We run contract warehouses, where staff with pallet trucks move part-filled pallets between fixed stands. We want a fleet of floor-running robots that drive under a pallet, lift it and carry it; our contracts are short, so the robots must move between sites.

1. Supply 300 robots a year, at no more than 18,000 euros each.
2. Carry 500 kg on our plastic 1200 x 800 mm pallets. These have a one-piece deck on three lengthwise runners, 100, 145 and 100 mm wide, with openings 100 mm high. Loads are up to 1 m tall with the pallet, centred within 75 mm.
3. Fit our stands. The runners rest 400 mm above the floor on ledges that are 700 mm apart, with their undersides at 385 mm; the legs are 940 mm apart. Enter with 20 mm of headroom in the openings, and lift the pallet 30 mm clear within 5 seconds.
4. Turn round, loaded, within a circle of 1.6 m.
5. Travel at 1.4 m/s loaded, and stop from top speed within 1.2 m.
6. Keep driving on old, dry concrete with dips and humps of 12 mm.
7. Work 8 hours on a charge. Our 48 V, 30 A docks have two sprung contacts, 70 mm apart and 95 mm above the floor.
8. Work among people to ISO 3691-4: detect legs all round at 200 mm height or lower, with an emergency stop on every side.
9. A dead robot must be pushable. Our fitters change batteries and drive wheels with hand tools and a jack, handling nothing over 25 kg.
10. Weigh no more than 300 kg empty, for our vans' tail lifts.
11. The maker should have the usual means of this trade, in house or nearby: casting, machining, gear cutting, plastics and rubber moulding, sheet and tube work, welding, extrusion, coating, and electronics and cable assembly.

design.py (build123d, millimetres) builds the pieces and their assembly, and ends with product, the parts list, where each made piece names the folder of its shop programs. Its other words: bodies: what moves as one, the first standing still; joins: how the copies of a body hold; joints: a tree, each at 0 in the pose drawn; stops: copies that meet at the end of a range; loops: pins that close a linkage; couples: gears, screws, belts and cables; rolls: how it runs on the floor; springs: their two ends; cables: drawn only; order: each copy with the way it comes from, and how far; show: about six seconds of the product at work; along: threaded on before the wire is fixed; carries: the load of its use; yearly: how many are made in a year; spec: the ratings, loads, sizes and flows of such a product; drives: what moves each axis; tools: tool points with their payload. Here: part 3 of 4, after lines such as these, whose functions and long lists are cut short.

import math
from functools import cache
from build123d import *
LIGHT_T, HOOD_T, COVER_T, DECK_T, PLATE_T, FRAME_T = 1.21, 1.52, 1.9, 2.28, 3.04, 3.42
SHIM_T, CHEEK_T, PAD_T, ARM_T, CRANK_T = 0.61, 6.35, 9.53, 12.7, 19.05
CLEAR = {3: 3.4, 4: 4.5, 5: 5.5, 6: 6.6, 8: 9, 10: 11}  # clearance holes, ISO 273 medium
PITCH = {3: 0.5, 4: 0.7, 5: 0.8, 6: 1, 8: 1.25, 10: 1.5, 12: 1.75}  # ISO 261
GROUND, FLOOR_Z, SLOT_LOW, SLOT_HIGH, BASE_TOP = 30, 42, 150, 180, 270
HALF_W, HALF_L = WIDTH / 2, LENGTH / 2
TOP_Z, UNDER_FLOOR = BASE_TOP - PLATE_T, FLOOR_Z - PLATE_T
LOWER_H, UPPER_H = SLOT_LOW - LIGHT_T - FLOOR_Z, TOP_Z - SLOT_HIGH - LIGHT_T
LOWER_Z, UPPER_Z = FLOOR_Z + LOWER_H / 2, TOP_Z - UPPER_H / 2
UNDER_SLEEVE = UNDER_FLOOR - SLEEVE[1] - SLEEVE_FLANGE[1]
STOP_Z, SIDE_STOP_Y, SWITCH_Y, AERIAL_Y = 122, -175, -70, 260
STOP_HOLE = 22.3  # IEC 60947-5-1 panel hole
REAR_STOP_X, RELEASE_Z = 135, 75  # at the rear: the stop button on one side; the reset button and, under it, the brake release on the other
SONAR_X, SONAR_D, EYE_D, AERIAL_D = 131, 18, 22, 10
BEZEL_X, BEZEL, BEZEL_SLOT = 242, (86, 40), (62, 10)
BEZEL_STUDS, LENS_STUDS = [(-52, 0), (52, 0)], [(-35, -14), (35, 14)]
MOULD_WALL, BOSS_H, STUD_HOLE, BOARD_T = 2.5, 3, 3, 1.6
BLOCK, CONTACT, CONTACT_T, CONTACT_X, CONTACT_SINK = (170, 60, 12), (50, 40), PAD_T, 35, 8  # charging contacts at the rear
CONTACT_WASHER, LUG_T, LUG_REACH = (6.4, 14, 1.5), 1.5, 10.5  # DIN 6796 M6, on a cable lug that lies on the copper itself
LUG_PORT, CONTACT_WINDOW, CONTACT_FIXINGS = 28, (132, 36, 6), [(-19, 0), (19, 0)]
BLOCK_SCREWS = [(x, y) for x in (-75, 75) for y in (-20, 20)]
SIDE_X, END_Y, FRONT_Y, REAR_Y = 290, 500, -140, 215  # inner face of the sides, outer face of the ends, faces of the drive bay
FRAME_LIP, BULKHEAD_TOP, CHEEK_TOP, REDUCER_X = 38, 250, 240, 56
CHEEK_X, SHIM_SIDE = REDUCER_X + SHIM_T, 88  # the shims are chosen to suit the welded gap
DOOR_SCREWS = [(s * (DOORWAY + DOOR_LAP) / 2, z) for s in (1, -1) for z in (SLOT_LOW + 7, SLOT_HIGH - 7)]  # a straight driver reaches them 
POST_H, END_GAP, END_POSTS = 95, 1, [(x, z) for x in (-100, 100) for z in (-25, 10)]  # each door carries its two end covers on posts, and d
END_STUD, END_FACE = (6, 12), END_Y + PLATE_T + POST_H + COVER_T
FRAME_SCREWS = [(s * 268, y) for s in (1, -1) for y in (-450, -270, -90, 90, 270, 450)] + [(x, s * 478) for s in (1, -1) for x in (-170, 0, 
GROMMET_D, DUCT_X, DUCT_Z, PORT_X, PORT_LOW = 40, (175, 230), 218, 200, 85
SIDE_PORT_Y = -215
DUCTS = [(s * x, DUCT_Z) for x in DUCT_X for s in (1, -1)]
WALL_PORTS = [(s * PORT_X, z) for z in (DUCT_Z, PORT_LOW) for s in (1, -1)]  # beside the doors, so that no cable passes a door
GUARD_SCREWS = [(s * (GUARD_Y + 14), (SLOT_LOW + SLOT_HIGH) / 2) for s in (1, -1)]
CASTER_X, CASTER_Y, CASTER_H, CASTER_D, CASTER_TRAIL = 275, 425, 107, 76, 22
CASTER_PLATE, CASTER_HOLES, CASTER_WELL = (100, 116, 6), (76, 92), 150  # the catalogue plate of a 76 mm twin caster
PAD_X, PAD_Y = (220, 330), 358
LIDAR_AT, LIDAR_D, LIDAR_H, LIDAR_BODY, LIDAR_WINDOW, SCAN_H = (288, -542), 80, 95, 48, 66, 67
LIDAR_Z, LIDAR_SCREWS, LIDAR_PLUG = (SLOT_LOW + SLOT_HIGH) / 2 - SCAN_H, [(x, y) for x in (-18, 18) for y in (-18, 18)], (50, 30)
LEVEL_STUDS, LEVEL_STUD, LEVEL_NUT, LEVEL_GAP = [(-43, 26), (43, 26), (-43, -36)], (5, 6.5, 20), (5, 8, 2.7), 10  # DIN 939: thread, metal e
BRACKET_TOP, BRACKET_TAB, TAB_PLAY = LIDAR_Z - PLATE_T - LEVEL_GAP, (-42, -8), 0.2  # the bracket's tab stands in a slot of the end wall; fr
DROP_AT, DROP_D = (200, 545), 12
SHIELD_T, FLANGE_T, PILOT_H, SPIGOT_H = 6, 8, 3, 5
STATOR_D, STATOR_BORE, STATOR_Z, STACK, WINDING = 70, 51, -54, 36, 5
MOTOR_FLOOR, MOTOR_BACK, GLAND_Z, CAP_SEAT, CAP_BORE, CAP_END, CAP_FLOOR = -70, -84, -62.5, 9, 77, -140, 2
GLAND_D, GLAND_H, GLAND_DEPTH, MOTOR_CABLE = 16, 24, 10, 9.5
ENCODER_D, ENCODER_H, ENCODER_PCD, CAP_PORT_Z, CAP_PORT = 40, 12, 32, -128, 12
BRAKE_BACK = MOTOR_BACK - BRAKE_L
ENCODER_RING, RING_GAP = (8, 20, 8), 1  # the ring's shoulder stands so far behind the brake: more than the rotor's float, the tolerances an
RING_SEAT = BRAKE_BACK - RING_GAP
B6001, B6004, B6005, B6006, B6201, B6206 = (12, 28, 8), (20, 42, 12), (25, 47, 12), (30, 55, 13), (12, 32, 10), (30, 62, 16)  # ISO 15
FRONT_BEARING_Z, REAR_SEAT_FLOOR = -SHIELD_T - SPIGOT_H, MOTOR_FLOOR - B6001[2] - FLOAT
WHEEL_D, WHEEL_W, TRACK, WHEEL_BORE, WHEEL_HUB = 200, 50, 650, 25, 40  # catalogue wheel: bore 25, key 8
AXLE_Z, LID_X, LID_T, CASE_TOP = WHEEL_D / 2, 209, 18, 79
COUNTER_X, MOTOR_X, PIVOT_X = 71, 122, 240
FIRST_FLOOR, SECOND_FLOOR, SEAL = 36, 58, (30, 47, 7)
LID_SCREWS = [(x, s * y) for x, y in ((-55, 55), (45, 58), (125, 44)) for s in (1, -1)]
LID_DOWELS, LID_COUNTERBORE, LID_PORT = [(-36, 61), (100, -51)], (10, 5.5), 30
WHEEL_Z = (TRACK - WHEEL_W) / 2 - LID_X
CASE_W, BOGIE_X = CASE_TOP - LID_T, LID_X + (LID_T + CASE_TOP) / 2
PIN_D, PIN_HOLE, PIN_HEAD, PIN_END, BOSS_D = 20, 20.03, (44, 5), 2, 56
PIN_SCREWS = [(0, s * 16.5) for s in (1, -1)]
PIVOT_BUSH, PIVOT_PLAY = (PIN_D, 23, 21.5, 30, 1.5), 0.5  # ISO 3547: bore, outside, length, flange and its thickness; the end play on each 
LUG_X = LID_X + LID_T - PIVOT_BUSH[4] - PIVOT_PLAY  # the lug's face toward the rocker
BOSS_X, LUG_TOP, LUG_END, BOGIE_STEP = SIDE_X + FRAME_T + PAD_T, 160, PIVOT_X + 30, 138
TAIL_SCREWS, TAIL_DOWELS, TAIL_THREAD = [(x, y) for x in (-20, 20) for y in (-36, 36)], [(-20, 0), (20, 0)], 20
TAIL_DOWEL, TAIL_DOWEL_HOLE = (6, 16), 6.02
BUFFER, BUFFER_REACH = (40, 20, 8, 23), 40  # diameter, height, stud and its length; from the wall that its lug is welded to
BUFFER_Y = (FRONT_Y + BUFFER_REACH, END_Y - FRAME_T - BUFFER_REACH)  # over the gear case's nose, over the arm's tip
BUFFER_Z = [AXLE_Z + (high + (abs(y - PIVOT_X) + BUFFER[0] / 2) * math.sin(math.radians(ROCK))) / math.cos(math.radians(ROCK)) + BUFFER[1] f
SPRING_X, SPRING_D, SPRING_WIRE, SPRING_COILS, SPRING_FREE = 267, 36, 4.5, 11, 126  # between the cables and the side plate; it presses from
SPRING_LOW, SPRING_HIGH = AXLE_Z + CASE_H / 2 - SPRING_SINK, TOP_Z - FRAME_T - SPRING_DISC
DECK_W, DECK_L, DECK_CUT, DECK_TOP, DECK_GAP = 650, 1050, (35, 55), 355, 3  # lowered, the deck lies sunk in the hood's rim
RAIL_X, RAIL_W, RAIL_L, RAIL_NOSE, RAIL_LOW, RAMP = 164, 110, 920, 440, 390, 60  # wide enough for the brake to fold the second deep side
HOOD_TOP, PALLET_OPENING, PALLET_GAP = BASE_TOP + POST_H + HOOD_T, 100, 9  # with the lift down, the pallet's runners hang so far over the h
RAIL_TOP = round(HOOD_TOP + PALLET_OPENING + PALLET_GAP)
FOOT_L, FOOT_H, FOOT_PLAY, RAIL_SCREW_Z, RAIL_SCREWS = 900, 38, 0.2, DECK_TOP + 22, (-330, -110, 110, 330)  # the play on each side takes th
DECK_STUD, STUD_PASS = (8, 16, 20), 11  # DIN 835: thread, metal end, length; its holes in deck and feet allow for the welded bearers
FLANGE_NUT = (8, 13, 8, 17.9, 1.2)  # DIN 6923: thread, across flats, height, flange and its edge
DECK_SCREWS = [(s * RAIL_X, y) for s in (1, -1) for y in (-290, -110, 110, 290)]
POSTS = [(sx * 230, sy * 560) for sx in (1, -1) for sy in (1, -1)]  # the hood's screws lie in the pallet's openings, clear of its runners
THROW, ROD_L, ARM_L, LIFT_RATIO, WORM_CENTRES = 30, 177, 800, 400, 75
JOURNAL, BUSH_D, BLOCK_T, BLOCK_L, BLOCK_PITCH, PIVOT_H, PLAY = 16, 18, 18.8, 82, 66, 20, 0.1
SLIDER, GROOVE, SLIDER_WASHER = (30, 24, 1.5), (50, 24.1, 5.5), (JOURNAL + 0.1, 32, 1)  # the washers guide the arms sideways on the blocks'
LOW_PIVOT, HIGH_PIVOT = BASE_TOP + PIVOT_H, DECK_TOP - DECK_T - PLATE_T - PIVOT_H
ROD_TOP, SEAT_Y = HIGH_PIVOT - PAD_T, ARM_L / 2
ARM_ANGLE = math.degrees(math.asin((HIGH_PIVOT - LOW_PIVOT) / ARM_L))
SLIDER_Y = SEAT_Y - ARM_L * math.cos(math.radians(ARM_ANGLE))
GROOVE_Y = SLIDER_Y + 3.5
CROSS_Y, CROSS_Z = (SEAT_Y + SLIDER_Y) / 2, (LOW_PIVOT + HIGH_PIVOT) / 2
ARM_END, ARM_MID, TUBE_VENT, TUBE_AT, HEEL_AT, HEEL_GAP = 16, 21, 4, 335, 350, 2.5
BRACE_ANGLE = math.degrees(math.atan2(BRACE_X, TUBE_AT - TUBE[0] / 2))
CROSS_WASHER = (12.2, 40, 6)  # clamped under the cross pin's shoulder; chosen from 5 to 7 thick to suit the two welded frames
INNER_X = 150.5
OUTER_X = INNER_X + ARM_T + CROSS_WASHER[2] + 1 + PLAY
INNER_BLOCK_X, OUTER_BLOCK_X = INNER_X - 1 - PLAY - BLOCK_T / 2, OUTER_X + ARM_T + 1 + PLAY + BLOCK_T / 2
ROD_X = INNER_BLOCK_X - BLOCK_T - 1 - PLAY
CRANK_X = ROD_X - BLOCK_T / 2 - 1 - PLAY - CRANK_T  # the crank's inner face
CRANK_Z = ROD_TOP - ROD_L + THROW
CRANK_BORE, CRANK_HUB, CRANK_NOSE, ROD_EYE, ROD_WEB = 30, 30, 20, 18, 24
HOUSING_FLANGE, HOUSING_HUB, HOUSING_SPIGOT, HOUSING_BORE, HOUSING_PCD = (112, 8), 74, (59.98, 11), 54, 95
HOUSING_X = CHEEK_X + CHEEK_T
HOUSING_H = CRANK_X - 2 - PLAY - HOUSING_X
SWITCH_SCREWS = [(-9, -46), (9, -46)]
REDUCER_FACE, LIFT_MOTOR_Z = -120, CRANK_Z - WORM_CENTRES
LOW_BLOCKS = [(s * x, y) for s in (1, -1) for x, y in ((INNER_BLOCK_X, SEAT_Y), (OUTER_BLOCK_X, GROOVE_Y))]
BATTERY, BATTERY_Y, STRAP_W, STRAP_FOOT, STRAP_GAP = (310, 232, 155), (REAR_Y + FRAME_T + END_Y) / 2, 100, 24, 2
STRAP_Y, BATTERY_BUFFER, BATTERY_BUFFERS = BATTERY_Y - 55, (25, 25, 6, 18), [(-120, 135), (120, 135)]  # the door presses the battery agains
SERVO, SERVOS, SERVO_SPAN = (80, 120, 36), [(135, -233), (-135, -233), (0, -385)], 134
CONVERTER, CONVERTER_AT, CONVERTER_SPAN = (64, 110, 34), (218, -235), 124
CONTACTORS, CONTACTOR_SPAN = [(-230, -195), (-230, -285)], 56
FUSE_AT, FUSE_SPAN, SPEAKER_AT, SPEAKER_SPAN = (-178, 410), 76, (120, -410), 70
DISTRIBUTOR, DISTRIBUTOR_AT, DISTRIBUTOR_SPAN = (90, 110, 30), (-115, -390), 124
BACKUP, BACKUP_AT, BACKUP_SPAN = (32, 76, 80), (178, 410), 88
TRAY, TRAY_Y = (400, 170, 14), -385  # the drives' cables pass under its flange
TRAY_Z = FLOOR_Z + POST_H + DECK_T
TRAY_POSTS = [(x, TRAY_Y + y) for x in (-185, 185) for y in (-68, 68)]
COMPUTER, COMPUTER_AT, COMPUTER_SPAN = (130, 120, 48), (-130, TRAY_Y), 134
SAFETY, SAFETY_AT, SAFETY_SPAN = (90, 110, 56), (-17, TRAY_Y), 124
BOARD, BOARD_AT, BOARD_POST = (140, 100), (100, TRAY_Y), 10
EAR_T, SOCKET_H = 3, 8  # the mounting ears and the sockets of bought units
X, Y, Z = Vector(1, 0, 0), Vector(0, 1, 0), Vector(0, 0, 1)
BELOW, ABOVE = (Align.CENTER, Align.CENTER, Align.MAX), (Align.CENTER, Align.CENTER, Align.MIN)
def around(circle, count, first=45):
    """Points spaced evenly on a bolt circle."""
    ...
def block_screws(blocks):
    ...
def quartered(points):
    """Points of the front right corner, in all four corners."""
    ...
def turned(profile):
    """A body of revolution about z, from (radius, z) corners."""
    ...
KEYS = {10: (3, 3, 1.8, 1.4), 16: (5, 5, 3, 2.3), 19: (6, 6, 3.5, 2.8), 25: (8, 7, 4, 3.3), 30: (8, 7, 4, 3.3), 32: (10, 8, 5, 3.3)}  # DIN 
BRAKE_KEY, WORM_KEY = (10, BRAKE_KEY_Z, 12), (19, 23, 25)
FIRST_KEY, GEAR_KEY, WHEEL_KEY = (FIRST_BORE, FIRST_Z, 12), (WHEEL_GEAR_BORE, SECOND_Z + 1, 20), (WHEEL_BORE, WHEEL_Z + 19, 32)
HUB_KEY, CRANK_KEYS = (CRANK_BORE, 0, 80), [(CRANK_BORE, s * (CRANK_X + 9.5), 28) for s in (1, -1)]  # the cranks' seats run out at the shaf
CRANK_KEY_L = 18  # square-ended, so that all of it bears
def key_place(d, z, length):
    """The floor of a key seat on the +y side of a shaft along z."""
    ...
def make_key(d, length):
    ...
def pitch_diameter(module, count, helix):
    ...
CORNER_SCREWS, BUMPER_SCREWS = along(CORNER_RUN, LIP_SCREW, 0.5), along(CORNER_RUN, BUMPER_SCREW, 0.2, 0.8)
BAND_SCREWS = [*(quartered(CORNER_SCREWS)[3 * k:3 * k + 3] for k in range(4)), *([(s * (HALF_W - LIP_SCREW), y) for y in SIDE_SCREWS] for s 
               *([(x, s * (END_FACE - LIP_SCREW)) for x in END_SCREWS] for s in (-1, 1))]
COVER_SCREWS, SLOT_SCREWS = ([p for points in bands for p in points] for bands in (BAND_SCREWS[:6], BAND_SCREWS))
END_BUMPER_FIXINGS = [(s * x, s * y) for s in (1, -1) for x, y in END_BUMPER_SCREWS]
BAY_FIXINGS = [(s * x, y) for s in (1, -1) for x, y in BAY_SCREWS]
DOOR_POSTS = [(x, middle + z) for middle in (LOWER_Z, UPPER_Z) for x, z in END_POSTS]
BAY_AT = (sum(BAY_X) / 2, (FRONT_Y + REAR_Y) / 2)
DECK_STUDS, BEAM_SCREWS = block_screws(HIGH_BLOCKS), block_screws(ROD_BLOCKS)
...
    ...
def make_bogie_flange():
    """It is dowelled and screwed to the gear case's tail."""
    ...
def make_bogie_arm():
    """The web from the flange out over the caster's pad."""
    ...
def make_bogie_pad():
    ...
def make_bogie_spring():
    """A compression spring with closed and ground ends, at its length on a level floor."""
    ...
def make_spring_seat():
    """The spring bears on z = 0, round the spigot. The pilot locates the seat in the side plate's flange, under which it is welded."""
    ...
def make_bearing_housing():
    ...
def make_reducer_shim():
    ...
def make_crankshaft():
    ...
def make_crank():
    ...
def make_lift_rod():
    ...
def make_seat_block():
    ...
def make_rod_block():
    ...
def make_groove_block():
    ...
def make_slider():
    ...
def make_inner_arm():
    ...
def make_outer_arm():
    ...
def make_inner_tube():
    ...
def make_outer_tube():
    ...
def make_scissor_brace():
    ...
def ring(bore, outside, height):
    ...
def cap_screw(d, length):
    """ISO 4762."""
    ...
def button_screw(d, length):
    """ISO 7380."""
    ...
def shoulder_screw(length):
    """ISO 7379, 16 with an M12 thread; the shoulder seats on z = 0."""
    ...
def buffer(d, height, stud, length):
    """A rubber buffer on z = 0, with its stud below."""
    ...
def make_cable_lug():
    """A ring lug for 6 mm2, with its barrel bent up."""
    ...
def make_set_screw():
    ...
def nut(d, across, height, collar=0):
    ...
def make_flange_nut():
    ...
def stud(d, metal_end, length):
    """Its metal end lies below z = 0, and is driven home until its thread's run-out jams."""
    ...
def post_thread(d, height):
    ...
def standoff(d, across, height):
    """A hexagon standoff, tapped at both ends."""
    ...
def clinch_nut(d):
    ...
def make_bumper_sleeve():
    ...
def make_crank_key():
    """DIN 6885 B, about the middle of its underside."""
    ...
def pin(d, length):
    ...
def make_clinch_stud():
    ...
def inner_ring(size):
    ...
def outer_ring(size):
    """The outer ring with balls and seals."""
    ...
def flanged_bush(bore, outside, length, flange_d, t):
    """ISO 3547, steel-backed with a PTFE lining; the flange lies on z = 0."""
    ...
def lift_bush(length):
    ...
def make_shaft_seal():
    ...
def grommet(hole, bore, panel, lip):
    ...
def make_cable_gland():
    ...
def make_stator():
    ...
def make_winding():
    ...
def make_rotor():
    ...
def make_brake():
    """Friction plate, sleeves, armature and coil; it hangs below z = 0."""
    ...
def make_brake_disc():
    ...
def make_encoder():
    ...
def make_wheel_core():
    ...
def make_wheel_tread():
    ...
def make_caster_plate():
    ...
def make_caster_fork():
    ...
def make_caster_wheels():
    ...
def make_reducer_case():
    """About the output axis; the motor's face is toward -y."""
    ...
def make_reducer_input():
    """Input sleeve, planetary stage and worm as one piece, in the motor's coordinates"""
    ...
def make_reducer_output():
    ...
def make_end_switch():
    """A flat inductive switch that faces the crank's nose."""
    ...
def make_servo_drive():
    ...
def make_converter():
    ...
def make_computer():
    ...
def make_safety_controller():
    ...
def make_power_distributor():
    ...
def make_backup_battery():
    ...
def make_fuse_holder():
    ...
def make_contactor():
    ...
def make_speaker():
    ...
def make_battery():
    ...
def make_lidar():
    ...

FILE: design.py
def make_depth_camera():
    """Its ears lie on z = 0, on the bezel's back; its glass reaches into the boss."""
    with BuildPart() as part:
        with BuildSketch():
            RectangleRounded(BEZEL[0] + 28, 14, 4)
            with Locations(*BEZEL_STUDS):
                Circle(CLEAR[3] / 2, mode=Mode.SUBTRACT)
        extrude(amount=-2)
        with BuildSketch():
            RectangleRounded(90, 25, 8)
        extrude(amount=-22)
        with BuildSketch():
            RectangleRounded(BEZEL_SLOT[0] + 10, BEZEL_SLOT[1] + 8, 4)
        extrude(amount=BOSS_H - 0.2)
    return part.part


@cache
def barrel(d, collar, proud, length, face=0):
    """A threaded sensor or switch whose collar lies on z = 0; face is the diameter of the recess for its glass."""
    top = [(face / 2, proud), (face / 2, proud - 2), (0, proud - 2)] if face else [(0, proud)]
    return turned([(0, -length), (d / 2, -length), (d / 2, 0), (collar / 2, 0), (collar / 2, proud, 1), *top])


def contact_block(*size):
    """It clips onto the back of a panel switch."""
    with BuildPart() as part:
        Box(*size, align=BELOW)
        fillet(part.edges().filter_by(Axis.Z), 2)
    return part.part


def make_stop_head():
    return turned([(0, 9), (9, 9), (9, 14), (15, 14, 1), (15, 28, 8), (0, 28)])


def make_release_key():
    with BuildPart() as part:
        with Locations((0, 0, 9)):
            Cylinder(9, 3, align=ABOVE)
            Box(2.5, 20, 18, align=ABOVE)
    return part.part


def make_switch_knob():
    with BuildPart() as part:
        with Locations((0, 0, 4)):
            Cylinder(17, 8, align=ABOVE)
        with BuildSketch(Plane.XY.offset(4)):
            SlotOverall(46, 11, rotation=90)
        extrude(amount=25)
    return part.part


def make_aerial_base():
    return barrel(AERIAL_D, 16, 24, 14)


def make_aerial_rod():
    with BuildPart() as part:
        with Locations((0, 0, 17)):
            Cone(6.5, 5, 200, rotation=(0, 90, 0), align=ABOVE)
        add(make_aerial_base(), mode=Mode.SUBTRACT)
    return part.part


# Places

def at(point, way=Z, x_dir=None):
    """The place at a point whose z axis points along way."""
    return Location(Plane(point, x_dir=x_dir, z_dir=way))


def outward(side, x, y, z):
    """A place on the right (1) or left (-1) whose z axis points outward and whose y axis points up."""
    return at((side * x, y, z), side * X, side * Y)


def on_top(points, z, way=Z):
    return [at((x, y, z), way) for x, y in points]


def each(places, *inner):
    return [place * step for place in places for step in inner]


def copies(piece, places):
    return [place * piece for place in places]


SIDES = (1, -1)  # right, left
FLIP, HALF_TURN = Rot(180, 0, 0), Rot(0, 0, 180)
CORNERS = [Location(), Rot(0, 180, 0), HALF_TURN, FLIP]  # front right, front left, rear left, rear right
FRONT, REAR, RIGHT, LEFT = Pos(0, -END_FACE), Location((0, END_FACE, 0), 180), Location((HALF_W, 0, 0), 90), Location((-HALF_W, 0, 0), -90)
LOWER, UPPER = Pos(0, 0, LOWER_Z), Pos(0, 0, UPPER_Z)
panel = lambda x, z=0: at((x, 0, z), -Y, X)
BEHIND = Pos(0, 0, -COVER_T) * FLIP
BEZELS, LENSES = (each([UPPER * corner for corner in CORNERS], face.location) for face in (BEZEL_FACE, LENS_FACE))
STOPS = [LOWER * FRONT * panel(0, STOP_Z - LOWER_Z), UPPER * RIGHT * panel(SIDE_STOP_Y), UPPER * LEFT * panel(-SIDE_STOP_Y), REAR * panel(REAR_STOP_X, STOP_Z)]
RESET, RELEASE = REAR * panel(-REAR_STOP_X, STOP_Z), REAR * panel(-REAR_STOP_X, RELEASE_Z)
SWITCH, AERIAL, CHARGER = UPPER * LEFT * panel(-SWITCH_Y), UPPER * LEFT * panel(-AERIAL_Y), LOWER * REAR * panel(0)
CONTACTS = [CHARGER * Pos(s * CONTACT_X, 0, BLOCK[2] - CONTACT_SINK) for s in SIDES]
END_STUDS = each([FRONT, REAR], *(panel(x, z) * FLIP for x, z in DOOR_POSTS))  # front lower, front upper, rear lower, rear upper
EYES, SONARS = each([UPPER * FRONT, UPPER * REAR], panel(0)), each([UPPER * FRONT, UPPER * REAR], panel(SONAR_X), panel(-SONAR_X))
DROPS = on_top(quartered([DROP_AT]), FLOOR_Z - PLATE_T, -Z)
CASTERS = on_top(quartered([(CASTER_X, -CASTER_Y)]), 0)
LIDARS, BRACKETS = ([turn * Pos(*LIDAR_AT, z) for turn in CORNERS[::2]] for z in (LIDAR_Z, BRACKET_TOP))
ENDS = each(CORNERS[::2], Pos(0, -END_Y))
PORTS = each(ENDS, *(at((x, FRAME_T / 2, z), Y) for x, z in WALL_PORTS))
PORTS += [at((x, y, z), Y) for y in (FRONT_Y - FRAME_T / 2, REAR_Y + FRAME_T / 2) for x, z in DUCTS] + [outward(s, SIDE_X + FRAME_T / 2, SIDE_PORT_Y, DUCT_Z) for s in SIDES]
SLOT_LEVELS = [Pos(0, 0, SLOT_LOW - LIGHT_T), Pos(0, 0, SLOT_HIGH)]
RAIL_FIXINGS = [(s, x, y) for s in SIDES for x in (RAIL_X, -RAIL_X) for y in RAIL_SCREWS]

# Clinch nuts by thread: the piece that each is pressed into, and its place
LOWER_BAND = [*(f"Lower corner cover-{n}" for n in (1, 2, 3, 4)), "Lower side cover-1", "Lower side cover-2", "Lower front cover-1", "Lower rear cover-1"]
UPPER_BAND = [*(f"Upper corner cover-{n}" for n in (1, 2, 3, 4)), "Upper right cover-1", "Upper left cover-1", "Upper end cover-1", "Upper end cover-2"]
SIDE_PLATES = ["Side plate right-1", "Side plate left-1"]
clinched = lambda host, points, z, way: [(host, place) for place in on_top(points, z, way)]
NUTS = {4: clinched("Floor plate-1", FLOOR_SCREWS, UNDER_FLOOR, -Z) + clinched("Floor plate-1", BAY_FIXINGS, FLOOR_Z, Z) + clinched("Electronics tray-1", TRAY_SCREWS, TRAY_Z - DECK_T, -Z),
        5: clinched("Floor plate-1", quartered(BUMPER_SCREWS), FLOOR_Z, Z),
        6: [("Rail foot right-1" if x > 0 else "Rail foot left-1", outward(s, s * x + RAIL_W / 2 - 2 * DECK_T - FOOT_PLAY, y, RAIL_SCREW_Z) * FLIP) for s, x, y in RAIL_FIXINGS]}
for band, middle, height in ((LOWER_BAND, LOWER_Z, LOWER_H), (UPPER_BAND, UPPER_Z, UPPER_H)):
    for k, (host, points) in enumerate(zip(band, BAND_SCREWS)):  # the end covers have nuts only on the slot's side
        NUTS[4] += [entry for s in SIDES if k < 6 or s * (middle - SLOT_LOW) > 0 for entry in clinched(host, points, middle - s * (height / 2 - COVER_T), s * Z)]
for k, s in enumerate(SIDES):
    NUTS[5] += clinched(SIDE_PLATES[k], [(x, y) for x, y in FRAME_SCREWS if s * x > PAD_X[0]], TOP_Z - FRAME_T, -Z)
    NUTS[5] += clinched(f"End wall-{k + 1}", [(x, y) for x, y in FRAME_SCREWS if abs(x) < PAD_X[0] and s * y < 0], TOP_Z - FRAME_T, -Z)
    NUTS[5] += [(f"End wall-{k + 1}", ENDS[k] * at((x, FRAME_T, z), Y)) for x, z in DOOR_SCREWS]
    NUTS[6] += clinched(f"Deck bearer-{k + 1}", [(x, y) for x, y in DECK_SCREWS if s * x > 0], HIGH_PIVOT + PIVOT_H, -Z)

DRIVES = [at((s * LID_X, 0, AXLE_Z), s * X, Y) for s in SIDES]
COUNTERS = each(DRIVES, Pos(COUNTER_X, 0))
LIFT_MOTOR = at((0, REDUCER_FACE, LIFT_MOTOR_Z), Y, -X)
ROTORS = [*each(DRIVES, Pos(MOTOR_X, 0)), LIFT_MOTOR]
MOTORS = [outward(1, LID_X, MOTOR_X, AXLE_Z), outward(-1, LID_X, MOTOR_X, AXLE_Z), LIFT_MOTOR]
PIVOT_BUSHES = each(DRIVES, Pos(PIVOT_X, 0, CASE_TOP), Pos(PIVOT_X, 0, LID_T) * FLIP)
PIVOTS = [outward(s, BOSS_X, PIVOT_X, AXLE_Z) for s in SIDES]
TAILS = each(DRIVES, TAIL_FACE.location)
BUFFERS = [Pos(s * BOGIE_X, BUFFER_Y[end], BUFFER_Z[end]) for s, end in ((1, 0), (-1, 0), (-1, 1), (1, 1))]  # in the order of the corners
SPRINGS = [Pos(s * SPRING_X, 0) for s in SIDES]
GUARDS = each(CORNERS[::2], Pos(SIDE_X + FRAME_T, 0, (SLOT_LOW + SLOT_HIGH) / 2))
up = lambda z: Pos(0, 0, z)
keyed = lambda key: key_place(*key).location

CRANKSHAFT = outward(1, 0, 0, CRANK_Z)
HOUSINGS = [outward(1, HOUSING_X, 0, CRANK_Z), outward(-1, HOUSING_X, 0, CRANK_Z) * HALF_TURN]  # one end switch below, one above
CRANKS = [outward(s, CRANK_X + CRANK_T / 2, 0, CRANK_Z) for s in SIDES]
ROD_PINS = [place for s in SIDES for place in (outward(s, CRANK_X + CRANK_T, 0, CRANK_Z - THROW), outward(s, INNER_BLOCK_X - BLOCK_T / 2, 0, ROD_TOP) * FLIP)]
INNER_WAY, OUTER_WAY = (Vector(0, math.cos(math.radians(ARM_ANGLE)), s * math.sin(math.radians(ARM_ANGLE))) for s in (-1, 1))
CROSS = Vector(0, CROSS_Y, CROSS_Z)
BRACE_WAY = INNER_WAY * math.cos(math.radians(BRACE_ANGLE)) + X * math.sin(math.radians(BRACE_ANGLE))
CROSS_PINS = [outward(s, INNER_X + ARM_T + CROSS_WASHER[2], CROSS_Y, CROSS_Z) for s in SIDES]
# Pins at the arms' ends, each on its arm's face with y toward the block's free side: low right, low left, high right, high left
SEAT_PINS = [outward(-s, -INNER_X, SEAT_Y, LOW_PIVOT) for s in SIDES] + [outward(s, OUTER_X + ARM_T, SEAT_Y, HIGH_PIVOT) * HALF_TURN for s in SIDES]
SLIDER_PINS = [outward(s, OUTER_X + ARM_T, SLIDER_Y, LOW_PIVOT) for s in SIDES] + [outward(-s, -INNER_X, SLIDER_Y, HIGH_PIVOT) * HALF_TURN for s in SIDES]
IN_BLOCK, BUSH_IN = up(1 + PLAY + BLOCK_T / 2), up(1 + PLAY) * FLIP
BOARD_Z = TRAY_Z + BOARD_POST


if __name__ == "__main__":
    assembly = Compound(children=[
        up(UNDER_FLOOR) * make_floor_plate(),  # Floor plate-1
        Pos(SIDE_X + FRAME_T, 0) * make_side_plate_right(),  # Side plate right-1
        Pos(-SIDE_X - FRAME_T, 0) * make_side_plate_left(),  # Side plate left-1
        *copies(make_end_wall(), ENDS),  # End wall
        *copies(make_end_door(), ENDS),  # End door
        *copies(button_screw(5, 10), each(ENDS, *(at((x, -PLATE_T, z), -Y) for x, z in DOOR_SCREWS))),  # Door screw
        *copies(pin(*END_STUD), END_STUDS),  # End stud
        *copies(standoff(6, 10, POST_H), each(END_STUDS, up(COVER_T))),  # End post
        *copies(button_screw(6, 12), each(END_STUDS, up(END_FACE - END_Y))),  # End post screw
        Pos(0, FRONT_Y - FRAME_T / 2) * make_front_bulkhead(),  # Front bulkhead-1
        Pos(0, REAR_Y + FRAME_T / 2) * make_rear_bulkhead(),  # Rear bulkhead-1
        *copies(make_lift_cheek(), [Pos(s * (CHEEK_X + CHEEK_T / 2), 0) for s in SIDES]),  # Lift cheek
        *copies(make_caster_pad(), each([up(CASTER_H + PAD_T / 2)], *CORNERS[:2])),  # Caster pad
        *copies(make_pivot_lug(), [Pos(s * (LUG_X - CHEEK_T / 2), 0) for s in SIDES]),  # Pivot lug
        *copies(make_pivot_boss(), PIVOTS),  # Pivot boss
        *copies(make_buffer_lug(), [place * up(PAD_T / 2) * turn for place, turn in zip(BUFFERS, CORNERS)]),  # Buffer lug
        *copies(make_wheel_guard(), GUARDS),  # Wheel guard
        *copies(button_screw(4, 6), each(GUARDS, *(at((COVER_T, y, 0), X) for y, _ in GUARD_SCREWS))),  # Guard screw
        *copies(grommet(GROMMET_D, 32, FRAME_T, 3), PORTS),  # Grommet
        *copies(clinch_nut(4), [place for _, place in NUTS[4]]),  # Clinch nut M4
        *copies(clinch_nut(5), [place for _, place in NUTS[5]]),  # Clinch nut M5
        *copies(clinch_nut(6), [place for _, place in NUTS[6]]),  # Clinch nut M6

        *copies(make_caster_plate(), CASTERS),  # Caster plate
        *copies(make_caster_fork(), CASTERS),  # Caster fork
        *copies(make_caster_wheels(), each(CASTERS, outward(1, 0, CASTER_TRAIL, CASTER_D / 2))),  # Caster wheels
        *copies(cap_screw(10, 16), each(CASTERS, *on_top(quartered([(CASTER_HOLES[0] / 2, CASTER_HOLES[1] / 2)]), CASTER_H - CASTER_PLATE[2], -Z))),  # Caster screw

        *copies(make_motor_housing(), MOTORS),  # Motor housing
        *copies(make_motor_shield(), MOTORS),  # Motor shield
        *copies(make_motor_cap(), MOTORS),  # Motor cap
        *copies(make_stator(), each(MOTORS, up(STATOR_Z))),  # Stator
        *copies(make_winding(), each(MOTORS, up(STATOR_Z + STACK), up(STATOR_Z) * FLIP)),  # Winding
        *copies(make_rotor(), each(ROTORS, up(STATOR_Z - 2))),  # Rotor
        *copies(make_drive_rotor_shaft(), ROTORS[:2]),  # Drive rotor shaft
        LIFT_MOTOR * make_lift_rotor_shaft(),  # Lift rotor shaft-1
        *copies(inner_ring(B6005), each(ROTORS, up(FRONT_BEARING_Z))),  # Motor front bearing inner
        *copies(outer_ring(B6005), each(ROTORS, up(FRONT_BEARING_Z))),  # Motor front bearing outer
        *copies(inner_ring(B6001), each(ROTORS, up(MOTOR_FLOOR - B6001[2]))),  # Motor rear bearing inner
        *copies(outer_ring(B6001), each(ROTORS, up(MOTOR_FLOOR - B6001[2]))),  # Motor rear bearing outer
        *copies(make_key(*BRAKE_KEY[::2]), each(ROTORS, keyed(BRAKE_KEY))),  # Brake key
        *copies(make_brake(), each(MOTORS, up(MOTOR_BACK))),  # Brake
        *copies(make_brake_disc(), each(ROTORS, up(MOTOR_BACK))),  # Brake disc
        *copies(cap_screw(4, 45), each(MOTORS, *on_top(BRAKE_SCREWS, BRAKE_BACK, -Z))),  # Brake screw
        *copies(make_encoder(), each(MOTORS, up(BRAKE_BACK))),  # Encoder
        *copies(ring(*ENCODER_RING), each(ROTORS, up(RING_SEAT) * FLIP)),  # Encoder ring
        *copies(cap_screw(3, 18), each(MOTORS, *on_top(around(ENCODER_PCD, 2, 0), BRAKE_BACK - ENCODER_H, -Z))),  # Encoder screw
        *copies(button_screw(3, 6), each(MOTORS, *(face.location for face in CAP_FACES))),  # Cap screw
        *copies(make_cable_gland(), each(MOTORS, GLAND_FACE.location)),  # Motor gland
        *copies(grommet(CAP_PORT, 8, 2, 1.5), each(MOTORS, PORT_FACE.offset(-1.1).location)),  # Cap grommet
        *copies(cap_screw(5, 25), each(MOTORS, *on_top(MOTOR_SCREWS, -SHIELD_T - FLANGE_T, -Z))),  # Motor screw

        *copies(make_gear_case(), DRIVES),  # Gear case
        *copies(make_gear_lid(), DRIVES),  # Gear lid
        *copies(pin(4, 16), each(DRIVES, *on_top(LID_DOWELS, LID_T - 8))),  # Lid dowel
        *copies(cap_screw(5, 25), each(DRIVES, *on_top(LID_SCREWS, LID_COUNTERBORE[1], -Z))),  # Lid screw
        *copies(make_countershaft(), COUNTERS),  # Countershaft
        *copies(make_first_gear(), COUNTERS),  # First gear
        *copies(make_key(*FIRST_KEY[::2]), each(COUNTERS, keyed(FIRST_KEY))),  # First gear key
        *copies(inner_ring(B6201), each(COUNTERS, up(SECOND_FLOOR), up(LID_T - B6201[2]))),  # Counter bearing inner
        *copies(outer_ring(B6201), each(COUNTERS, up(SECOND_FLOOR), up(LID_T - B6201[2]))),  # Counter bearing outer
        *copies(make_wheel_shaft(), DRIVES),  # Wheel shaft
        *copies(make_wheel_gear(), DRIVES),  # Wheel gear
        *copies(make_key(*GEAR_KEY[::2]), each(DRIVES, keyed(GEAR_KEY))),  # Wheel gear key
        *copies(inner_ring(B6006), each(DRIVES, up(SECOND_FLOOR))),  # Wheel bearing inner
        *copies(outer_ring(B6006), each(DRIVES, up(SECOND_FLOOR))),  # Wheel bearing outer
        *copies(inner_ring(B6004), each(DRIVES, up(LID_T - B6004[2]))),  # Tail bearing inner
        *copies(outer_ring(B6004), each(DRIVES, up(LID_T - B6004[2]))),  # Tail bearing outer
        *copies(make_shaft_seal(), each(DRIVES, up(CASE_TOP - SEAL[2]))),  # Shaft seal
        *copies(make_key(*WHEEL_KEY[::2]), each(DRIVES, keyed(WHEEL_KEY))),  # Wheel key
        *copies(make_wheel_core(), each(DRIVES, up(WHEEL_Z))),  # Wheel core
        *copies(make_wheel_tread(), each(DRIVES, up(WHEEL_Z))),  # Wheel tread
        *copies(ring(8.4, 36, 3), each(DRIVES, up(WHEEL_Z + WHEEL_HUB))),  # Wheel washer
        *copies(cap_screw(8, 20), each(DRIVES, up(WHEEL_Z + WHEEL_HUB + 3))),  # Wheel screw

        *copies(make_bogie_flange(), TAILS),  # Bogie flange
        *copies(make_bogie_arm(), [Pos(s * BOGIE_X, 0) for s in SIDES]),  # Bogie arm
        *copies(make_bogie_pad(), [Pos(s * CASTER_X, CASTER_Y, CASTER_H) for s in SIDES]),  # Bogie pad
        *copies(pin(*TAIL_DOWEL), each(TAILS, *on_top(TAIL_DOWELS, -8))),  # Bogie dowel
        *copies(cap_screw(8, 30), each(TAILS, *on_top(TAIL_SCREWS, ARM_T))),  # Bogie screw
        *copies(flanged_bush(*PIVOT_BUSH), PIVOT_BUSHES),  # Pivot bush
        *copies(make_pivot_pin(), PIVOTS),  # Pivot pin
        *copies(cap_screw(5, 12), each(PIVOTS, *on_top(PIN_SCREWS, PIN_HEAD[1]))),  # Pivot screw
        *copies(buffer(*BUFFER), each(BUFFERS, FLIP)),  # Rocker buffer
        *copies(make_spring_seat(), each(SPRINGS, up(SPRING_HIGH))),  # Spring seat
        *copies(make_bogie_spring(), each(SPRINGS, up(SPRING_LOW))),  # Bogie spring

        up(CRANK_Z) * make_reducer_case(),  # Reducer case-1
        *copies(make_reducer_shim(), [outward(s, REDUCER_X, 0, CRANK_Z) for s in SIDES]),  # Reducer shim
        LIFT_MOTOR * make_reducer_input(),  # Reducer worm-1
        CRANKSHAFT * make_reducer_output(),  # Reducer wheel-1
        LIFT_MOTOR * keyed(WORM_KEY) * make_key(*WORM_KEY[::2]),  # Worm key-1
        CRANKSHAFT * make_crankshaft(),  # Crankshaft-1
        CRANKSHAFT * keyed(HUB_KEY) * make_key(*HUB_KEY[::2]),  # Hub key-1
        *copies(make_crank_key(), [CRANKSHAFT * keyed(key) for key in CRANK_KEYS]),  # Crank key
        *copies(make_bearing_housing(), HOUSINGS),  # Bearing housing
        *copies(inner_ring(B6206), each(HOUSINGS, up(HOUSING_H - B6206[2]))),  # Crank bearing inner
        *copies(outer_ring(B6206), each(HOUSINGS, up(HOUSING_H - B6206[2]))),  # Crank bearing outer
        *copies(cap_screw(8, 30), each(HOUSINGS, *on_top(around(HOUSING_PCD, 4), HOUSING_FLANGE[1]))),  # Housing screw
        *copies(make_end_switch(), each(HOUSINGS, up(HOUSING_FLANGE[1]))),  # End switch
        *copies(cap_screw(3, 12), each(HOUSINGS, *on_top(SWITCH_SCREWS, HOUSING_FLANGE[1] + 6))),  # End switch screw
        *copies(ring(CRANK_BORE + 0.1, 40, 2), each(HOUSINGS, up(HOUSING_H + PLAY / 2))),  # Crank shim
        *copies(make_crank(), CRANKS),  # Crank
        *copies(make_set_screw(), each(CRANKS, at((0, CRANK_BORE / 2 + KEYS[CRANK_BORE][1] - KEYS[CRANK_BORE][2] + 10, 0), Y))),  # Crank set screw
        *copies(make_lift_rod(), [at((s * ROD_X, 0, ROD_TOP - ROD_L / 2), X, Z) for s in SIDES]),  # Lift rod
        *copies(lift_bush(17), each(ROD_PINS, BUSH_IN)),  # Rod bush
        *copies(shoulder_screw(20), ROD_PINS),  # Rod pin
        *copies(make_rod_block(), [outward(s, INNER_BLOCK_X, 0, ROD_TOP) * HALF_TURN for s in SIDES]),  # Rod block

        *copies(make_inner_arm(), [at(CROSS + s * (INNER_X + ARM_T / 2) * X, X, INNER_WAY) for s in SIDES]),  # Inner arm

        *copies(make_outer_arm(), [at(CROSS + s * (OUTER_X + ARM_T / 2) * X, X, OUTER_WAY) for s in SIDES]),  # Outer arm
        *copies(make_inner_tube(), [at(CROSS + INNER_WAY * s * TUBE_AT, X, s * INNER_WAY) for s in SIDES]),  # Inner tube
        at(CROSS, BRACE_WAY, X - BRACE_WAY * BRACE_WAY.X) * make_scissor_brace(),  # Scissor brace-1
        *copies(make_outer_tube(), [at(CROSS + OUTER_WAY * s * TUBE_AT, X, s * OUTER_WAY) for s in SIDES]),  # Outer tube
        *copies(lift_bush(12), each(CROSS_PINS, BUSH_IN)),  # Cross bush
        *copies(ring(*CROSS_WASHER), each(CROSS_PINS, FLIP)),  # Cross washer
        *copies(shoulder_screw(16), CROSS_PINS),  # Cross pin
        *copies(make_seat_block(), each(SEAT_PINS, IN_BLOCK)),  # Seat block
        *copies(lift_bush(17), each(SEAT_PINS, BUSH_IN)),  # Seat bush
        *copies(shoulder_screw(20), SEAT_PINS),  # Seat pin
        *copies(make_groove_block(), [Pos(0, GROOVE_Y - SLIDER_Y) * place * IN_BLOCK for place in SLIDER_PINS]),  # Groove block
        *copies(make_slider(), each(SLIDER_PINS, IN_BLOCK)),  # Slider
        *copies(ring(*SLIDER_WASHER), each(SLIDER_PINS, up(PLAY / 2))),  # Slider washer
        *copies(shoulder_screw(20), SLIDER_PINS),  # Slider pin
        up(TOP_Z) * make_top_plate(),  # Top plate-1
        *copies(make_top_channel(), [Pos(0, y, TOP_Z) for y in (SEAT_Y, GROOVE_Y)]),  # Top channel
        *copies(cap_screw(8, 20), on_top(block_screws(LOW_BLOCKS), TOP_Z - PLATE_T, -Z)),  # Block screw
        *copies(button_screw(5, 10), on_top(FRAME_SCREWS, BASE_TOP)),  # Frame screw
        up(ROD_TOP + PIVOT_H + PAD_T) * make_deck_beam(),  # Deck beam-1
        *copies(make_deck_bearer(), each([up(DECK_TOP - DECK_T - PLATE_T / 2)], *CORNERS[:2])),  # Deck bearer
        *copies(stud(*DECK_STUD), on_top(DECK_STUDS, HIGH_PIVOT + PIVOT_H)),  # Deck stud
        *copies(cap_screw(8, 30), on_top(BEAM_SCREWS, DECK_TOP - DECK_T)),  # Beam screw
        up(DECK_TOP) * make_deck(),  # Deck-1
        Pos(RAIL_X, 0, DECK_TOP) * make_rail_foot_right(),  # Rail foot right-1
        Pos(-RAIL_X, 0, DECK_TOP) * make_rail_foot_left(),  # Rail foot left-1
        *copies(make_flange_nut(), on_top(DECK_STUDS, DECK_TOP + DECK_T)),  # Deck nut
        *copies(button_screw(6, 12), on_top(DECK_SCREWS, DECK_TOP + DECK_T)),  # Deck screw
        *copies(make_pallet_rail(), [Pos(s * RAIL_X, 0, RAIL_TOP) for s in SIDES]),  # Pallet rail
        *copies(button_screw(6, 10), [outward(s, s * x + RAIL_W / 2, y, RAIL_SCREW_Z) for s, x, y in RAIL_FIXINGS]),  # Rail screw
        *copies(standoff(6, 10, POST_H), on_top(POSTS, BASE_TOP)),  # Hood post
        *copies(button_screw(6, 12), on_top(POSTS, TOP_Z, -Z) + on_top(TRAY_POSTS, UNDER_FLOOR, -Z)),  # Post screw
        up(HOOD_TOP) * make_lift_hood(),  # Lift hood-1
        *copies(make_hood_collar(), each([up(BASE_TOP + POST_H)], *CORNERS[::2])),  # Hood collar
        *copies(button_screw(6, 10), on_top(POSTS, HOOD_TOP)),  # Hood screw

        *copies(make_lower_corner(), each([LOWER], *CORNERS)),  # Lower corner cover
        LOWER * FRONT * make_lower_front(),  # Lower front cover-1
        LOWER * REAR * make_lower_rear(),  # Lower rear cover-1
        *copies(make_lower_side(), each([LOWER], RIGHT, LEFT)),  # Lower side cover
        *copies(make_upper_corner(), each([UPPER], *CORNERS)),  # Upper corner cover
        *copies(make_upper_end(), each([UPPER], FRONT, REAR)),  # Upper end cover
        UPPER * RIGHT * make_upper_right(),  # Upper right cover-1
        UPPER * LEFT * make_upper_left(),  # Upper left cover-1
        *copies(make_slot_plate(), each(SLOT_LEVELS, *CORNERS[::2])),  # Slot plate
        *copies(make_plain_slot_plate(), each(SLOT_LEVELS, *CORNERS[::2])),  # Plain slot plate
        *copies(make_slot_end_plate(), each(SLOT_LEVELS, FRONT, REAR)),  # Slot end plate
        *copies(button_screw(4, 8), on_top(COVER_SCREWS, UNDER_FLOOR, -Z) + on_top(COVER_SCREWS, BASE_TOP)),  # Cover screw
        *copies(button_screw(4, 6), on_top(SLOT_SCREWS, SLOT_LOW) + on_top(SLOT_SCREWS, SLOT_HIGH, -Z)),  # Slot screw
        *copies(make_bay_cover(), [Pos(s * BAY_AT[0], BAY_AT[1], UNDER_FLOOR - COVER_T) for s in SIDES]),  # Bay cover
        *copies(button_screw(4, 8), on_top(BAY_FIXINGS, UNDER_FLOOR - COVER_T, -Z)),  # Bay screw
        *copies(make_bumper_right(), CORNERS[::2]),  # Bumper right
        *copies(make_bumper_left(), CORNERS[::2]),  # Bumper left
        *copies(make_end_bumper(), CORNERS[::2]),  # End bumper
        *copies(make_bumper_sleeve(), on_top(quartered(BUMPER_SCREWS) + END_BUMPER_FIXINGS, UNDER_FLOOR, -Z)),  # Bumper sleeve
        *copies(button_screw(5, 12), on_top(quartered(BUMPER_SCREWS), UNDER_SLEEVE, -Z)),  # Bumper screw
        *copies(button_screw(5, 8), on_top(END_BUMPER_FIXINGS, UNDER_SLEEVE, -Z)),  # End bumper screw

        *copies(make_bezel(), each(BEZELS, up(-COVER_T))),  # Bezel
        *copies(make_depth_camera(), each(BEZELS, up(-COVER_T - MOULD_WALL))),  # Depth camera
        *copies(make_lamp_lens(), each(LENSES, up(-COVER_T))),  # Lamp lens
        *copies(make_lamp_board(), each(LENSES, up(-COVER_T - MOULD_WALL - BOARD_T))),  # Lamp board
        *copies(make_clinch_stud(), each(BEZELS, *on_top(BEZEL_STUDS, 0, -Z)) + each(LENSES, *on_top(LENS_STUDS, 0, -Z))),  # Clinch stud
        *copies(nut(3, 5.5, 2.4), each(BEZELS, *on_top(BEZEL_STUDS, -COVER_T - MOULD_WALL - 2, -Z)) + each(LENSES, *on_top(LENS_STUDS, -COVER_T - MOULD_WALL - BOARD_T, -Z))),  # Stud nut
        *copies(barrel(EYE_D, 28, 3, 34, 14), EYES),  # Colour camera
        *copies(pin(14, 1.5), each(EYES, up(1))),  # Camera glass
        *copies(nut(EYE_D, 27, 4), each(EYES, BEHIND)),  # Camera nut
        *copies(barrel(SONAR_D, 21, 2, 38), SONARS),  # Ultrasonic sensor
        *copies(nut(SONAR_D, 24, 4), each(SONARS, BEHIND)),  # Ultrasonic nut
        *copies(ring(STOP_HOLE, 44, 1), STOPS),  # Stop ring
        *copies(barrel(22, 29, 9, 16), each(STOPS, up(1))),  # Stop body
        *copies(make_stop_head(), each(STOPS, up(1))),  # Stop head
        *copies(nut(22, 27, 5), each(STOPS, BEHIND)),  # Stop nut
        *copies(contact_block(22, 30, 30), each(STOPS, up(-15))),  # Stop contacts
        RESET * barrel(22, 29, 9, 15, 22),  # Reset body-1
        RESET * up(7) * pin(21.6, 3),  # Reset head-1
        RESET * BEHIND * nut(22, 27, 5),  # Reset nut-1
        RESET * up(-15) * contact_block(22, 30, 30),  # Reset contacts-1
        RELEASE * barrel(22, 29, 9, 15),  # Brake release body-1
        RELEASE * make_release_key(),  # Brake release key-1
        RELEASE * BEHIND * nut(22, 27, 5),  # Brake release nut-1
        RELEASE * up(-15) * contact_block(22, 30, 30),  # Brake release contacts-1
        SWITCH * barrel(22, 44, 4, 15),  # Main switch body-1
        SWITCH * make_switch_knob(),  # Main switch knob-1
        SWITCH * BEHIND * nut(22, 27, 5),  # Main switch nut-1
        SWITCH * up(-15) * contact_block(38, 38, 30),  # Main switch contacts-1
        AERIAL * make_aerial_base(),  # Aerial base-1
        AERIAL * make_aerial_rod(),  # Aerial rod-1
        AERIAL * BEHIND * nut(AERIAL_D, 14, 3),  # Aerial nut-1
        CHARGER * make_contact_block(),  # Contact block-1
        *copies(make_charge_contact(), CONTACTS),  # Charge contact
        *copies(cap_screw(4, 12), each(CONTACTS, *on_top(CONTACT_FIXINGS, CONTACT_SINK - BLOCK[2], -Z))),  # Contact fixing screw
        *copies(make_cable_lug(), each(CONTACTS, FLIP)),  # Contact lug
        *copies(ring(*CONTACT_WASHER), each(CONTACTS, FLIP * up(LUG_T))),  # Contact washer
        *copies(cap_screw(6, 12), each(CONTACTS, FLIP * up(LUG_T + CONTACT_WASHER[2]))),  # Contact screw
        *copies(cap_screw(4, 12), each([CHARGER], *on_top(BLOCK_SCREWS, -COVER_T, -Z))),  # Contact block screw
        *copies(barrel(DROP_D, 17, 3, 25), DROPS),  # Drop sensor
        *copies(nut(DROP_D, 17, 4), each(DROPS, up(-PLATE_T) * FLIP)),  # Drop sensor nut
        *copies(make_lidar_bracket(), BRACKETS),  # Lidar bracket
        *copies(stud(*LEVEL_STUD), each(BRACKETS, *on_top(LEVEL_STUDS, 0))),  # Level stud
        *copies(nut(*LEVEL_NUT), each(LIDARS, *on_top(LEVEL_STUDS, -PLATE_T, -Z))),  # Level nut
        *copies(make_levelling_plate(), LIDARS),  # Levelling plate
        *copies(nut(*LEVEL_NUT), each(LIDARS, *on_top(LEVEL_STUDS, 0))),  # Level lock nut
        *copies(make_lidar(), LIDARS),  # Lidar
        *copies(cap_screw(4, 10), each(LIDARS, *on_top(LIDAR_SCREWS, -PLATE_T, -Z))),  # Lidar screw

        Pos(0, BATTERY_Y, FLOOR_Z) * make_battery(),  # Battery-1
        Pos(0, STRAP_Y, FLOOR_Z) * make_battery_strap(),  # Battery strap-1
        *copies(buffer(*BATTERY_BUFFER), [at((x, y, z), way) for y, way in ((REAR_Y + FRAME_T, Y), (END_Y, -Y)) for x, z in BATTERY_BUFFERS]),  # Battery buffer
        *copies(make_servo_drive(), on_top(SERVOS, FLOOR_Z)),  # Servo drive
        Pos(*CONVERTER_AT, FLOOR_Z) * make_converter(),  # Converter-1
        *copies(make_contactor(), on_top(CONTACTORS, FLOOR_Z)),  # Contactor
        Pos(*FUSE_AT, FLOOR_Z) * make_fuse_holder(),  # Main fuse-1
        Pos(*SPEAKER_AT, FLOOR_Z) * make_speaker(),  # Speaker-1
        Pos(*DISTRIBUTOR_AT, FLOOR_Z) * make_power_distributor(),  # Power distributor-1
        Pos(*BACKUP_AT, FLOOR_Z) * make_backup_battery(),  # Backup battery-1
        *copies(button_screw(4, 8), on_top(FLOOR_SCREWS, FLOOR_Z + EAR_T) + on_top(TRAY_SCREWS, TRAY_Z + EAR_T)),  # Unit screw
        *copies(standoff(6, 10, POST_H), on_top(TRAY_POSTS, FLOOR_Z)),  # Tray post
        Pos(0, TRAY_Y, TRAY_Z) * make_electronics_tray(),  # Electronics tray-1
        *copies(button_screw(6, 10), on_top(TRAY_POSTS, TRAY_Z)),  # Tray screw
        Pos(*COMPUTER_AT, TRAY_Z) * make_computer(),  # Computer-1
        Pos(*SAFETY_AT, TRAY_Z) * make_safety_controller(),  # Safety controller-1
        *copies(standoff(3, 5.5, BOARD_POST), on_top(BOARD_SCREWS, TRAY_Z)),  # Board post
        Pos(*BOARD_AT, BOARD_Z) * make_controller_board(),  # Controller board-1
        *copies(button_screw(3, 6), on_top(BOARD_SCREWS, TRAY_Z - DECK_T, -Z) + on_top(BOARD_SCREWS, BOARD_Z + BOARD_T)),  # Board screw
    ])


# The product

def nth(piece, k, per=1):
    """The copies of a piece that belong to the k-th set, counted from 0."""
    return [f"{piece}-{k * per + i + 1}" for i in range(per)]


def every(piece, count):
    return nth(piece, 0, count)


def sets(k, *pieces):
    """The same for several pieces; (piece, n) has n copies in a set."""
    return [copy for p in pieces for copy in (nth(p, k) if isinstance(p, str) else nth(p[0], k, p[1]))]


def joined(kind, *pairs):
    return [[a, b, kind] for a, others in pairs for b in ([others] if isinstance(others, str) else others)]


def put(names, way=None, travel=40, **more):
    return {"put": [names] if isinstance(names, str) else names, **({"from": list(way), "travel": travel} if way is not None else {}), **more}


def steer(names, *moves):
    """For pieces whose way in has several straight moves, listed from their place outward."""
    return put(names, path=[list(move) for move in moves])


def group(name, steps, way, travel, **more):
    return [{"group": name, "steps": steps}, put("@" + name, way, travel, **more)]


def axes(place):
    plane = Plane(place)
    return plane.x_dir, plane.y_dir, plane.z_dir


def lead(module, count, helix):
    return math.pi * pitch_diameter(module, count, helix) / math.tan(math.radians(helix))


def thread(male, d, pitch, start, end):
    return {"male": male, "d": d, "pitch": pitch, "from": list(start), "to": list(end)}


def bought(name, finish, material, grams, *threads):
    return {"bought": name, "finish": finish, "material": material, "grams": grams, **({"threads": list(threads)} if threads else {})}


def made(material, finish, *names):
    return {name: {"folder": name.lower().replace(" ", "_"), "material": material, "finish": finish} for name in names}


def standard(size, *names, finish="zinc steel"):
    return {name: {"bought": size, "finish": finish} for name in names}


def bearing(name, size, *grams):
    return {f"{name} {part}": bought(size, "steel", "bearing steel 100Cr6", grams[k]) for k, part in enumerate(("inner", "outer"))}


def panel_thread(d, pitch, length):
    return thread(True, d, pitch, (0, 0, -length), (0, 0, -0.5))


def nut_thread(d, pitch, height):
    return thread(False, d, pitch, (0, 0, 0), (0, 0, height))


def post_threads(d, pitch, height):
    return nut_thread(d, pitch, post_thread(d, height)), thread(False, d, pitch, (0, 0, height), (0, 0, height - post_thread(d, height)))


def stud_bolt(norm, d, metal_end, length):
    nut_end = min(2 * d + 6, length - 3 * PITCH[d])
    return bought(f"stud {norm} M{d} x {length}, class 8.8", "zinc steel", "bolt steel 23MnB4", round(d * d * (metal_end + length) * 0.005, 1),
                  thread(True, d, PITCH[d], (0, 0, 0), (0, 0, -metal_end)), thread(True, d, PITCH[d], (0, 0, length - nut_end), (0, 0, length)))


def parallel_key(d, _, length, form="A"):
    return bought(f"parallel key DIN 6885 {form} {KEYS[d][0]} x {KEYS[d][1]} x {length}", "steel", "steel C45", round(KEYS[d][0] * KEYS[d][1] * length * 0.0073, 1))


GREY, BLACK, STEEL = "#55565a paint", "#242426 paint", "mild steel S235"
MOTOR = "frameless brushless motor 70 x 36, 48 V 750 W, 2.4 N m, 3000 rpm, 19 A, with thermistor"
BRAKE = "spring-applied brake 3.2 N m, 24 V 15 W, bore 10, 76 x 37, with friction flange"
ENCODER = "magnetic kit encoder 5 V, 4096 lines with commutation tracks, bore 8"
WHEEL = "drive wheel 200 x 50, antistatic polyurethane 93 A on cast iron, bore 25 keyed, 500 kg"
CASTER = "twin-wheel swivel castor 76 mm, 107 high, plate 116 x 100, polyurethane, 350 kg"
REDUCER = "worm reducer size 75 with a planetary first stage, 400:1, self-locking, hollow shaft 30, pilots 60, 250 N m, 375 N m peak"
STOP = "low emergency stop switch M22, mushroom head 30 mm, twist release, 2 NC"
RESET_UNIT, RELEASE_UNIT = "lit push button 22 mm, blue, 24 V, 1 NO", "key switch 22 mm, 24 V 4 A, 2 NO and 1 NC"
ISOLATOR = "battery main switch 22 mm, 60 V, two poles of 63 A in parallel"
AERIAL_UNIT = "Wi-Fi aerial 2.4 and 5 GHz, folding, on a bulkhead socket"
CAMERA, SONAR, DROP = "colour camera M22, USB, 5 V 1 W", "ultrasonic sensor M18, 24 V 0.5 W", "photoelectric drop sensor M12, 24 V 0.4 W"
SHOULDER_THREAD = thread(True, 12, 1.75, (0, 0, 0), (0, 0, -18))

pieces = {
    **made(STEEL, BLACK, "Floor plate", "Side plate right", "Side plate left", "End wall", "End door", "Front bulkhead", "Rear bulkhead", "Lift cheek", "Caster pad", "Pivot lug", "Pivot boss", "Buffer lug",
           "Bogie flange", "Bogie arm", "Bogie pad", "Lidar bracket", "Deck", "Deck beam", "Deck bearer", "Rail foot right", "Rail foot left", "Pallet rail", "Top channel", "Inner arm", "Outer arm", "Inner tube", "Outer tube", "Scissor brace"),
    **made("steel DC01", BLACK, "Wheel guard", "Bay cover", "Slot plate", "Plain slot plate", "Slot end plate", "Lift hood", "Hood collar", "Battery strap"),
    **made("steel DC01", GREY, "Lower corner cover", "Lower front cover", "Lower rear cover", "Lower side cover", "Upper corner cover", "Upper end cover", "Upper right cover", "Upper left cover"),
    **made(STEEL, GREY, "Top plate"),
    **made("steel DC01", "zinc steel", "Electronics tray", "Reducer shim"),
    **made("aluminium 6061-T6", "aluminium", "Gear case", "Gear lid", "Motor shield", "Bearing housing", "Seat block"),
    **made("aluminium 6061-T6", "black anodised aluminium", "Motor housing", "Motor cap"),
    **made("alloy steel 42CrMo4", "steel", "Drive rotor shaft", "Lift rotor shaft", "Countershaft", "Wheel shaft", "First gear", "Wheel gear"),
    **made("steel C45", "blackened steel", "Crankshaft", "Crank", "Lift rod", "Rod block", "Groove block", "Pivot pin"),
    **made("phosphor bronze", "bronze", "Slider"),
    **made("rubber NR", "black rubber", "Bumper right", "Bumper left", "End bumper"),
    **made("ABS", "#c9cacc plastic", "Bezel"),
    **made("PC", "#1c1d21 plastic", "Lamp lens"),  # smoked: dark until its lamp is lit
    **made("phenolic laminate", "black plastic", "Contact block"),
    **made("copper", "silver", "Charge contact"),
    **made("FR4", "green", "Controller board", "Lamp board"),
    **made(STEEL, "zinc steel", "Levelling plate"),
    **made(STEEL, BLACK, "Spring seat"),
    **made("spring steel", "blackened steel", "Bogie spring"),

    # Every screw of the casters, motors, gear cases and lift, the shoulder screws too, is set with medium threadlocker.
    **standard("ISO4762 M10x16", "Caster screw"), **standard("ISO4762 M8x30", "Housing screw", "Bogie screw", "Beam screw"),
    **standard("ISO4762 M8x20", "Wheel screw", "Block screw"), **standard("ISO4762 M6x12", "Contact screw"),
    **standard("ISO4762 M5x25", "Motor screw", "Lid screw"), **standard("ISO4762 M5x12", "Pivot screw"), **standard("ISO4762 M4x45", "Brake screw"),
    **standard("ISO4762 M4x12", "Contact fixing screw", "Contact block screw"), **standard("ISO4762 M4x10", "Lidar screw"), **standard("ISO4762 M3x18", "Encoder screw"),
    **standard("ISO4762 M3x12", "End switch screw"), **standard("ISO4026 M8x10", "Crank set screw"), **standard("ISO7380 M3x6", "Cap screw", "Board screw"),
    **standard("ISO7380 M4x8", "Cover screw", "Bay screw", "Unit screw", finish="blackened steel"), **standard("ISO7380 M4x6", "Slot screw", "Guard screw", finish="blackened steel"),
    **standard("ISO7380 M5x12", "Bumper screw"), **standard("ISO7380 M5x8", "End bumper screw"), **standard("ISO7380 M5x10", "Frame screw", "Door screw", finish="blackened steel"),
    **standard("ISO7380 M6x10", "Rail screw", "Hood screw", "Tray screw", finish="blackened steel"), **standard("ISO7380 M6x12", "Post screw", "End post screw", "Deck screw"),
    **{f"Clinch nut M{d}": {"bought": f"CLINCH M{d}", "finish": "steel"} for d in NUTS},
    "Deck stud": stud_bolt("DIN 835", *DECK_STUD), "Level stud": stud_bolt("DIN 939", *LEVEL_STUD), **standard("ISO4035 M5", "Level nut", "Level lock nut"),
    "Deck nut": bought("serrated flange nut M8, class 8, zinc plated, DIN 6923", "zinc steel", "steel, class 8", 7.9, nut_thread(8, PITCH[8], FLANGE_NUT[2])),
    **standard("ISO2338 4x16", "Lid dowel", finish="steel"), **standard("ISO2338 6x16", "Bogie dowel", finish="steel"),
    **standard("STUD M3x12", "Clinch stud", finish=GREY), **standard("STUD M6x12", "End stud", finish=GREY), **standard("ISO4032 M3", "Stud nut"),
    # The motors' bearings have contact seals, which keep the gears' grease from windings and brake. Bearings with both rings pressed have C3 clearance.
    **bearing("Motor front bearing", "ball bearing 6005-2RS C3, 25 x 47 x 12", 24, 54), **bearing("Motor rear bearing", "ball bearing 6001-2RS C3, 12 x 28 x 8", 6, 15),
    **bearing("Counter bearing", "ball bearing 6201 C3, 12 x 32 x 10", 10, 27), **bearing("Tail bearing", "ball bearing 6004 C3, 20 x 42 x 12", 21, 48),
    **bearing("Wheel bearing", "ball bearing 6006 C3, 30 x 55 x 13", 35, 80), **bearing("Crank bearing", "ball bearing 6206-2RS, 30 x 62 x 16", 60, 140),
    "Brake key": parallel_key(*BRAKE_KEY), "Worm key": parallel_key(*WORM_KEY), "First gear key": parallel_key(*FIRST_KEY), "Wheel gear key": parallel_key(*GEAR_KEY),
    "Wheel key": parallel_key(*WHEEL_KEY), "Hub key": parallel_key(*HUB_KEY), "Crank key": parallel_key(CRANK_BORE, 0, CRANK_KEY_L, "B"),
    **{name: bought("shoulder screw 16 x 20, M12, ISO 7379, 12.9, ground", "blackened steel", "alloy steel 42CrMo4", 80, SHOULDER_THREAD) for name in ("Rod pin", "Seat pin", "Slider pin")},
    "Cross pin": bought("shoulder screw 16 x 16, M12, ISO 7379, 12.9, ground", "blackened steel", "alloy steel 42CrMo4", 74, SHOULDER_THREAD),
    **{name: bought("flanged composite bush 16 x 18 x 17, flange 24", "bronze", "steel-backed PTFE", 8) for name in ("Rod bush", "Seat bush")},
    "Cross bush": bought("flanged composite bush 16 x 18 x 12, flange 24", "bronze", "steel-backed PTFE", 6),
    "Pivot bush": bought("flanged composite bush 20 x 23 x 21.5, flange 30", "bronze", "steel-backed PTFE", 19),
    "Cross washer": bought("hardened and ground spacer washer 12.2 x 40 x 6", "blackened steel", "steel C45", 53),
    "Slider washer": bought("thrust washer 16 x 32 x 1", "bronze", "phosphor bronze", 5),
    "Crank shim": bought("shim ring DIN 988 30 x 40 x 2", "steel", "spring steel", 8),
    "Wheel washer": bought("shaft end washer 8.4 x 36 x 3", "zinc steel", STEEL, 23),
    "Bumper sleeve": bought("flanged spacer sleeve 5.5 x 8 x 4.5, flange 12 x 1", "zinc steel", STEEL, 1.6),
    "Contact washer": bought("conical spring washer DIN 6796 M6", "zinc steel", "spring steel", 1.4),
    "Contact lug": bought("tinned crimp lug 6 mm2 for M6, angled", "nickel", "copper", 4),
    "Shaft seal": bought("rotary shaft seal 30 x 47 x 7, type A, nbr", "black rubber", "rubber NBR", 16),
    "Rocker buffer": bought("rubber buffer 40 x 20 with a stud M8 x 23", "black rubber", "rubber NR", 55, thread(True, 8, 1.25, (0, 0, 0), (0, 0, -BUFFER[3]))),
    "Battery buffer": bought("rubber buffer 25 x 25 with a stud M6 x 18", "black rubber", "rubber NR", 22, thread(True, 6, 1, (0, 0, 0), (0, 0, -BATTERY_BUFFER[3]))),
    "Grommet": bought("rubber grommet for a 40 mm hole, 40 x 32, 3.5 mm panel", "black rubber", "rubber EPDM", 6),
    "Cap grommet": bought("narrow-lipped rubber cable grommet, hole 12, bore 8", "black rubber", "rubber EPDM", 0.8),
    "Motor gland": bought("cable gland M16 x 1.5 for 5 to 10 mm, short thread", "nickel", "brass", 24, thread(True, GLAND_D, 1.5, (0, 0, 0), (0, 0, -5))),
    **{name: bought(f"female-female hexagon standoff M6 x {POST_H}, 10 across flats", "zinc steel", STEEL, 58, *post_threads(6, 1, POST_H)) for name in ("Hood post", "Tray post", "End post")},
    "Board post": bought(f"female-female hexagon standoff M3 x {BOARD_POST}, 5.5 across flats", "brass", "brass", 1.6, nut_thread(3, 0.5, BOARD_POST)),
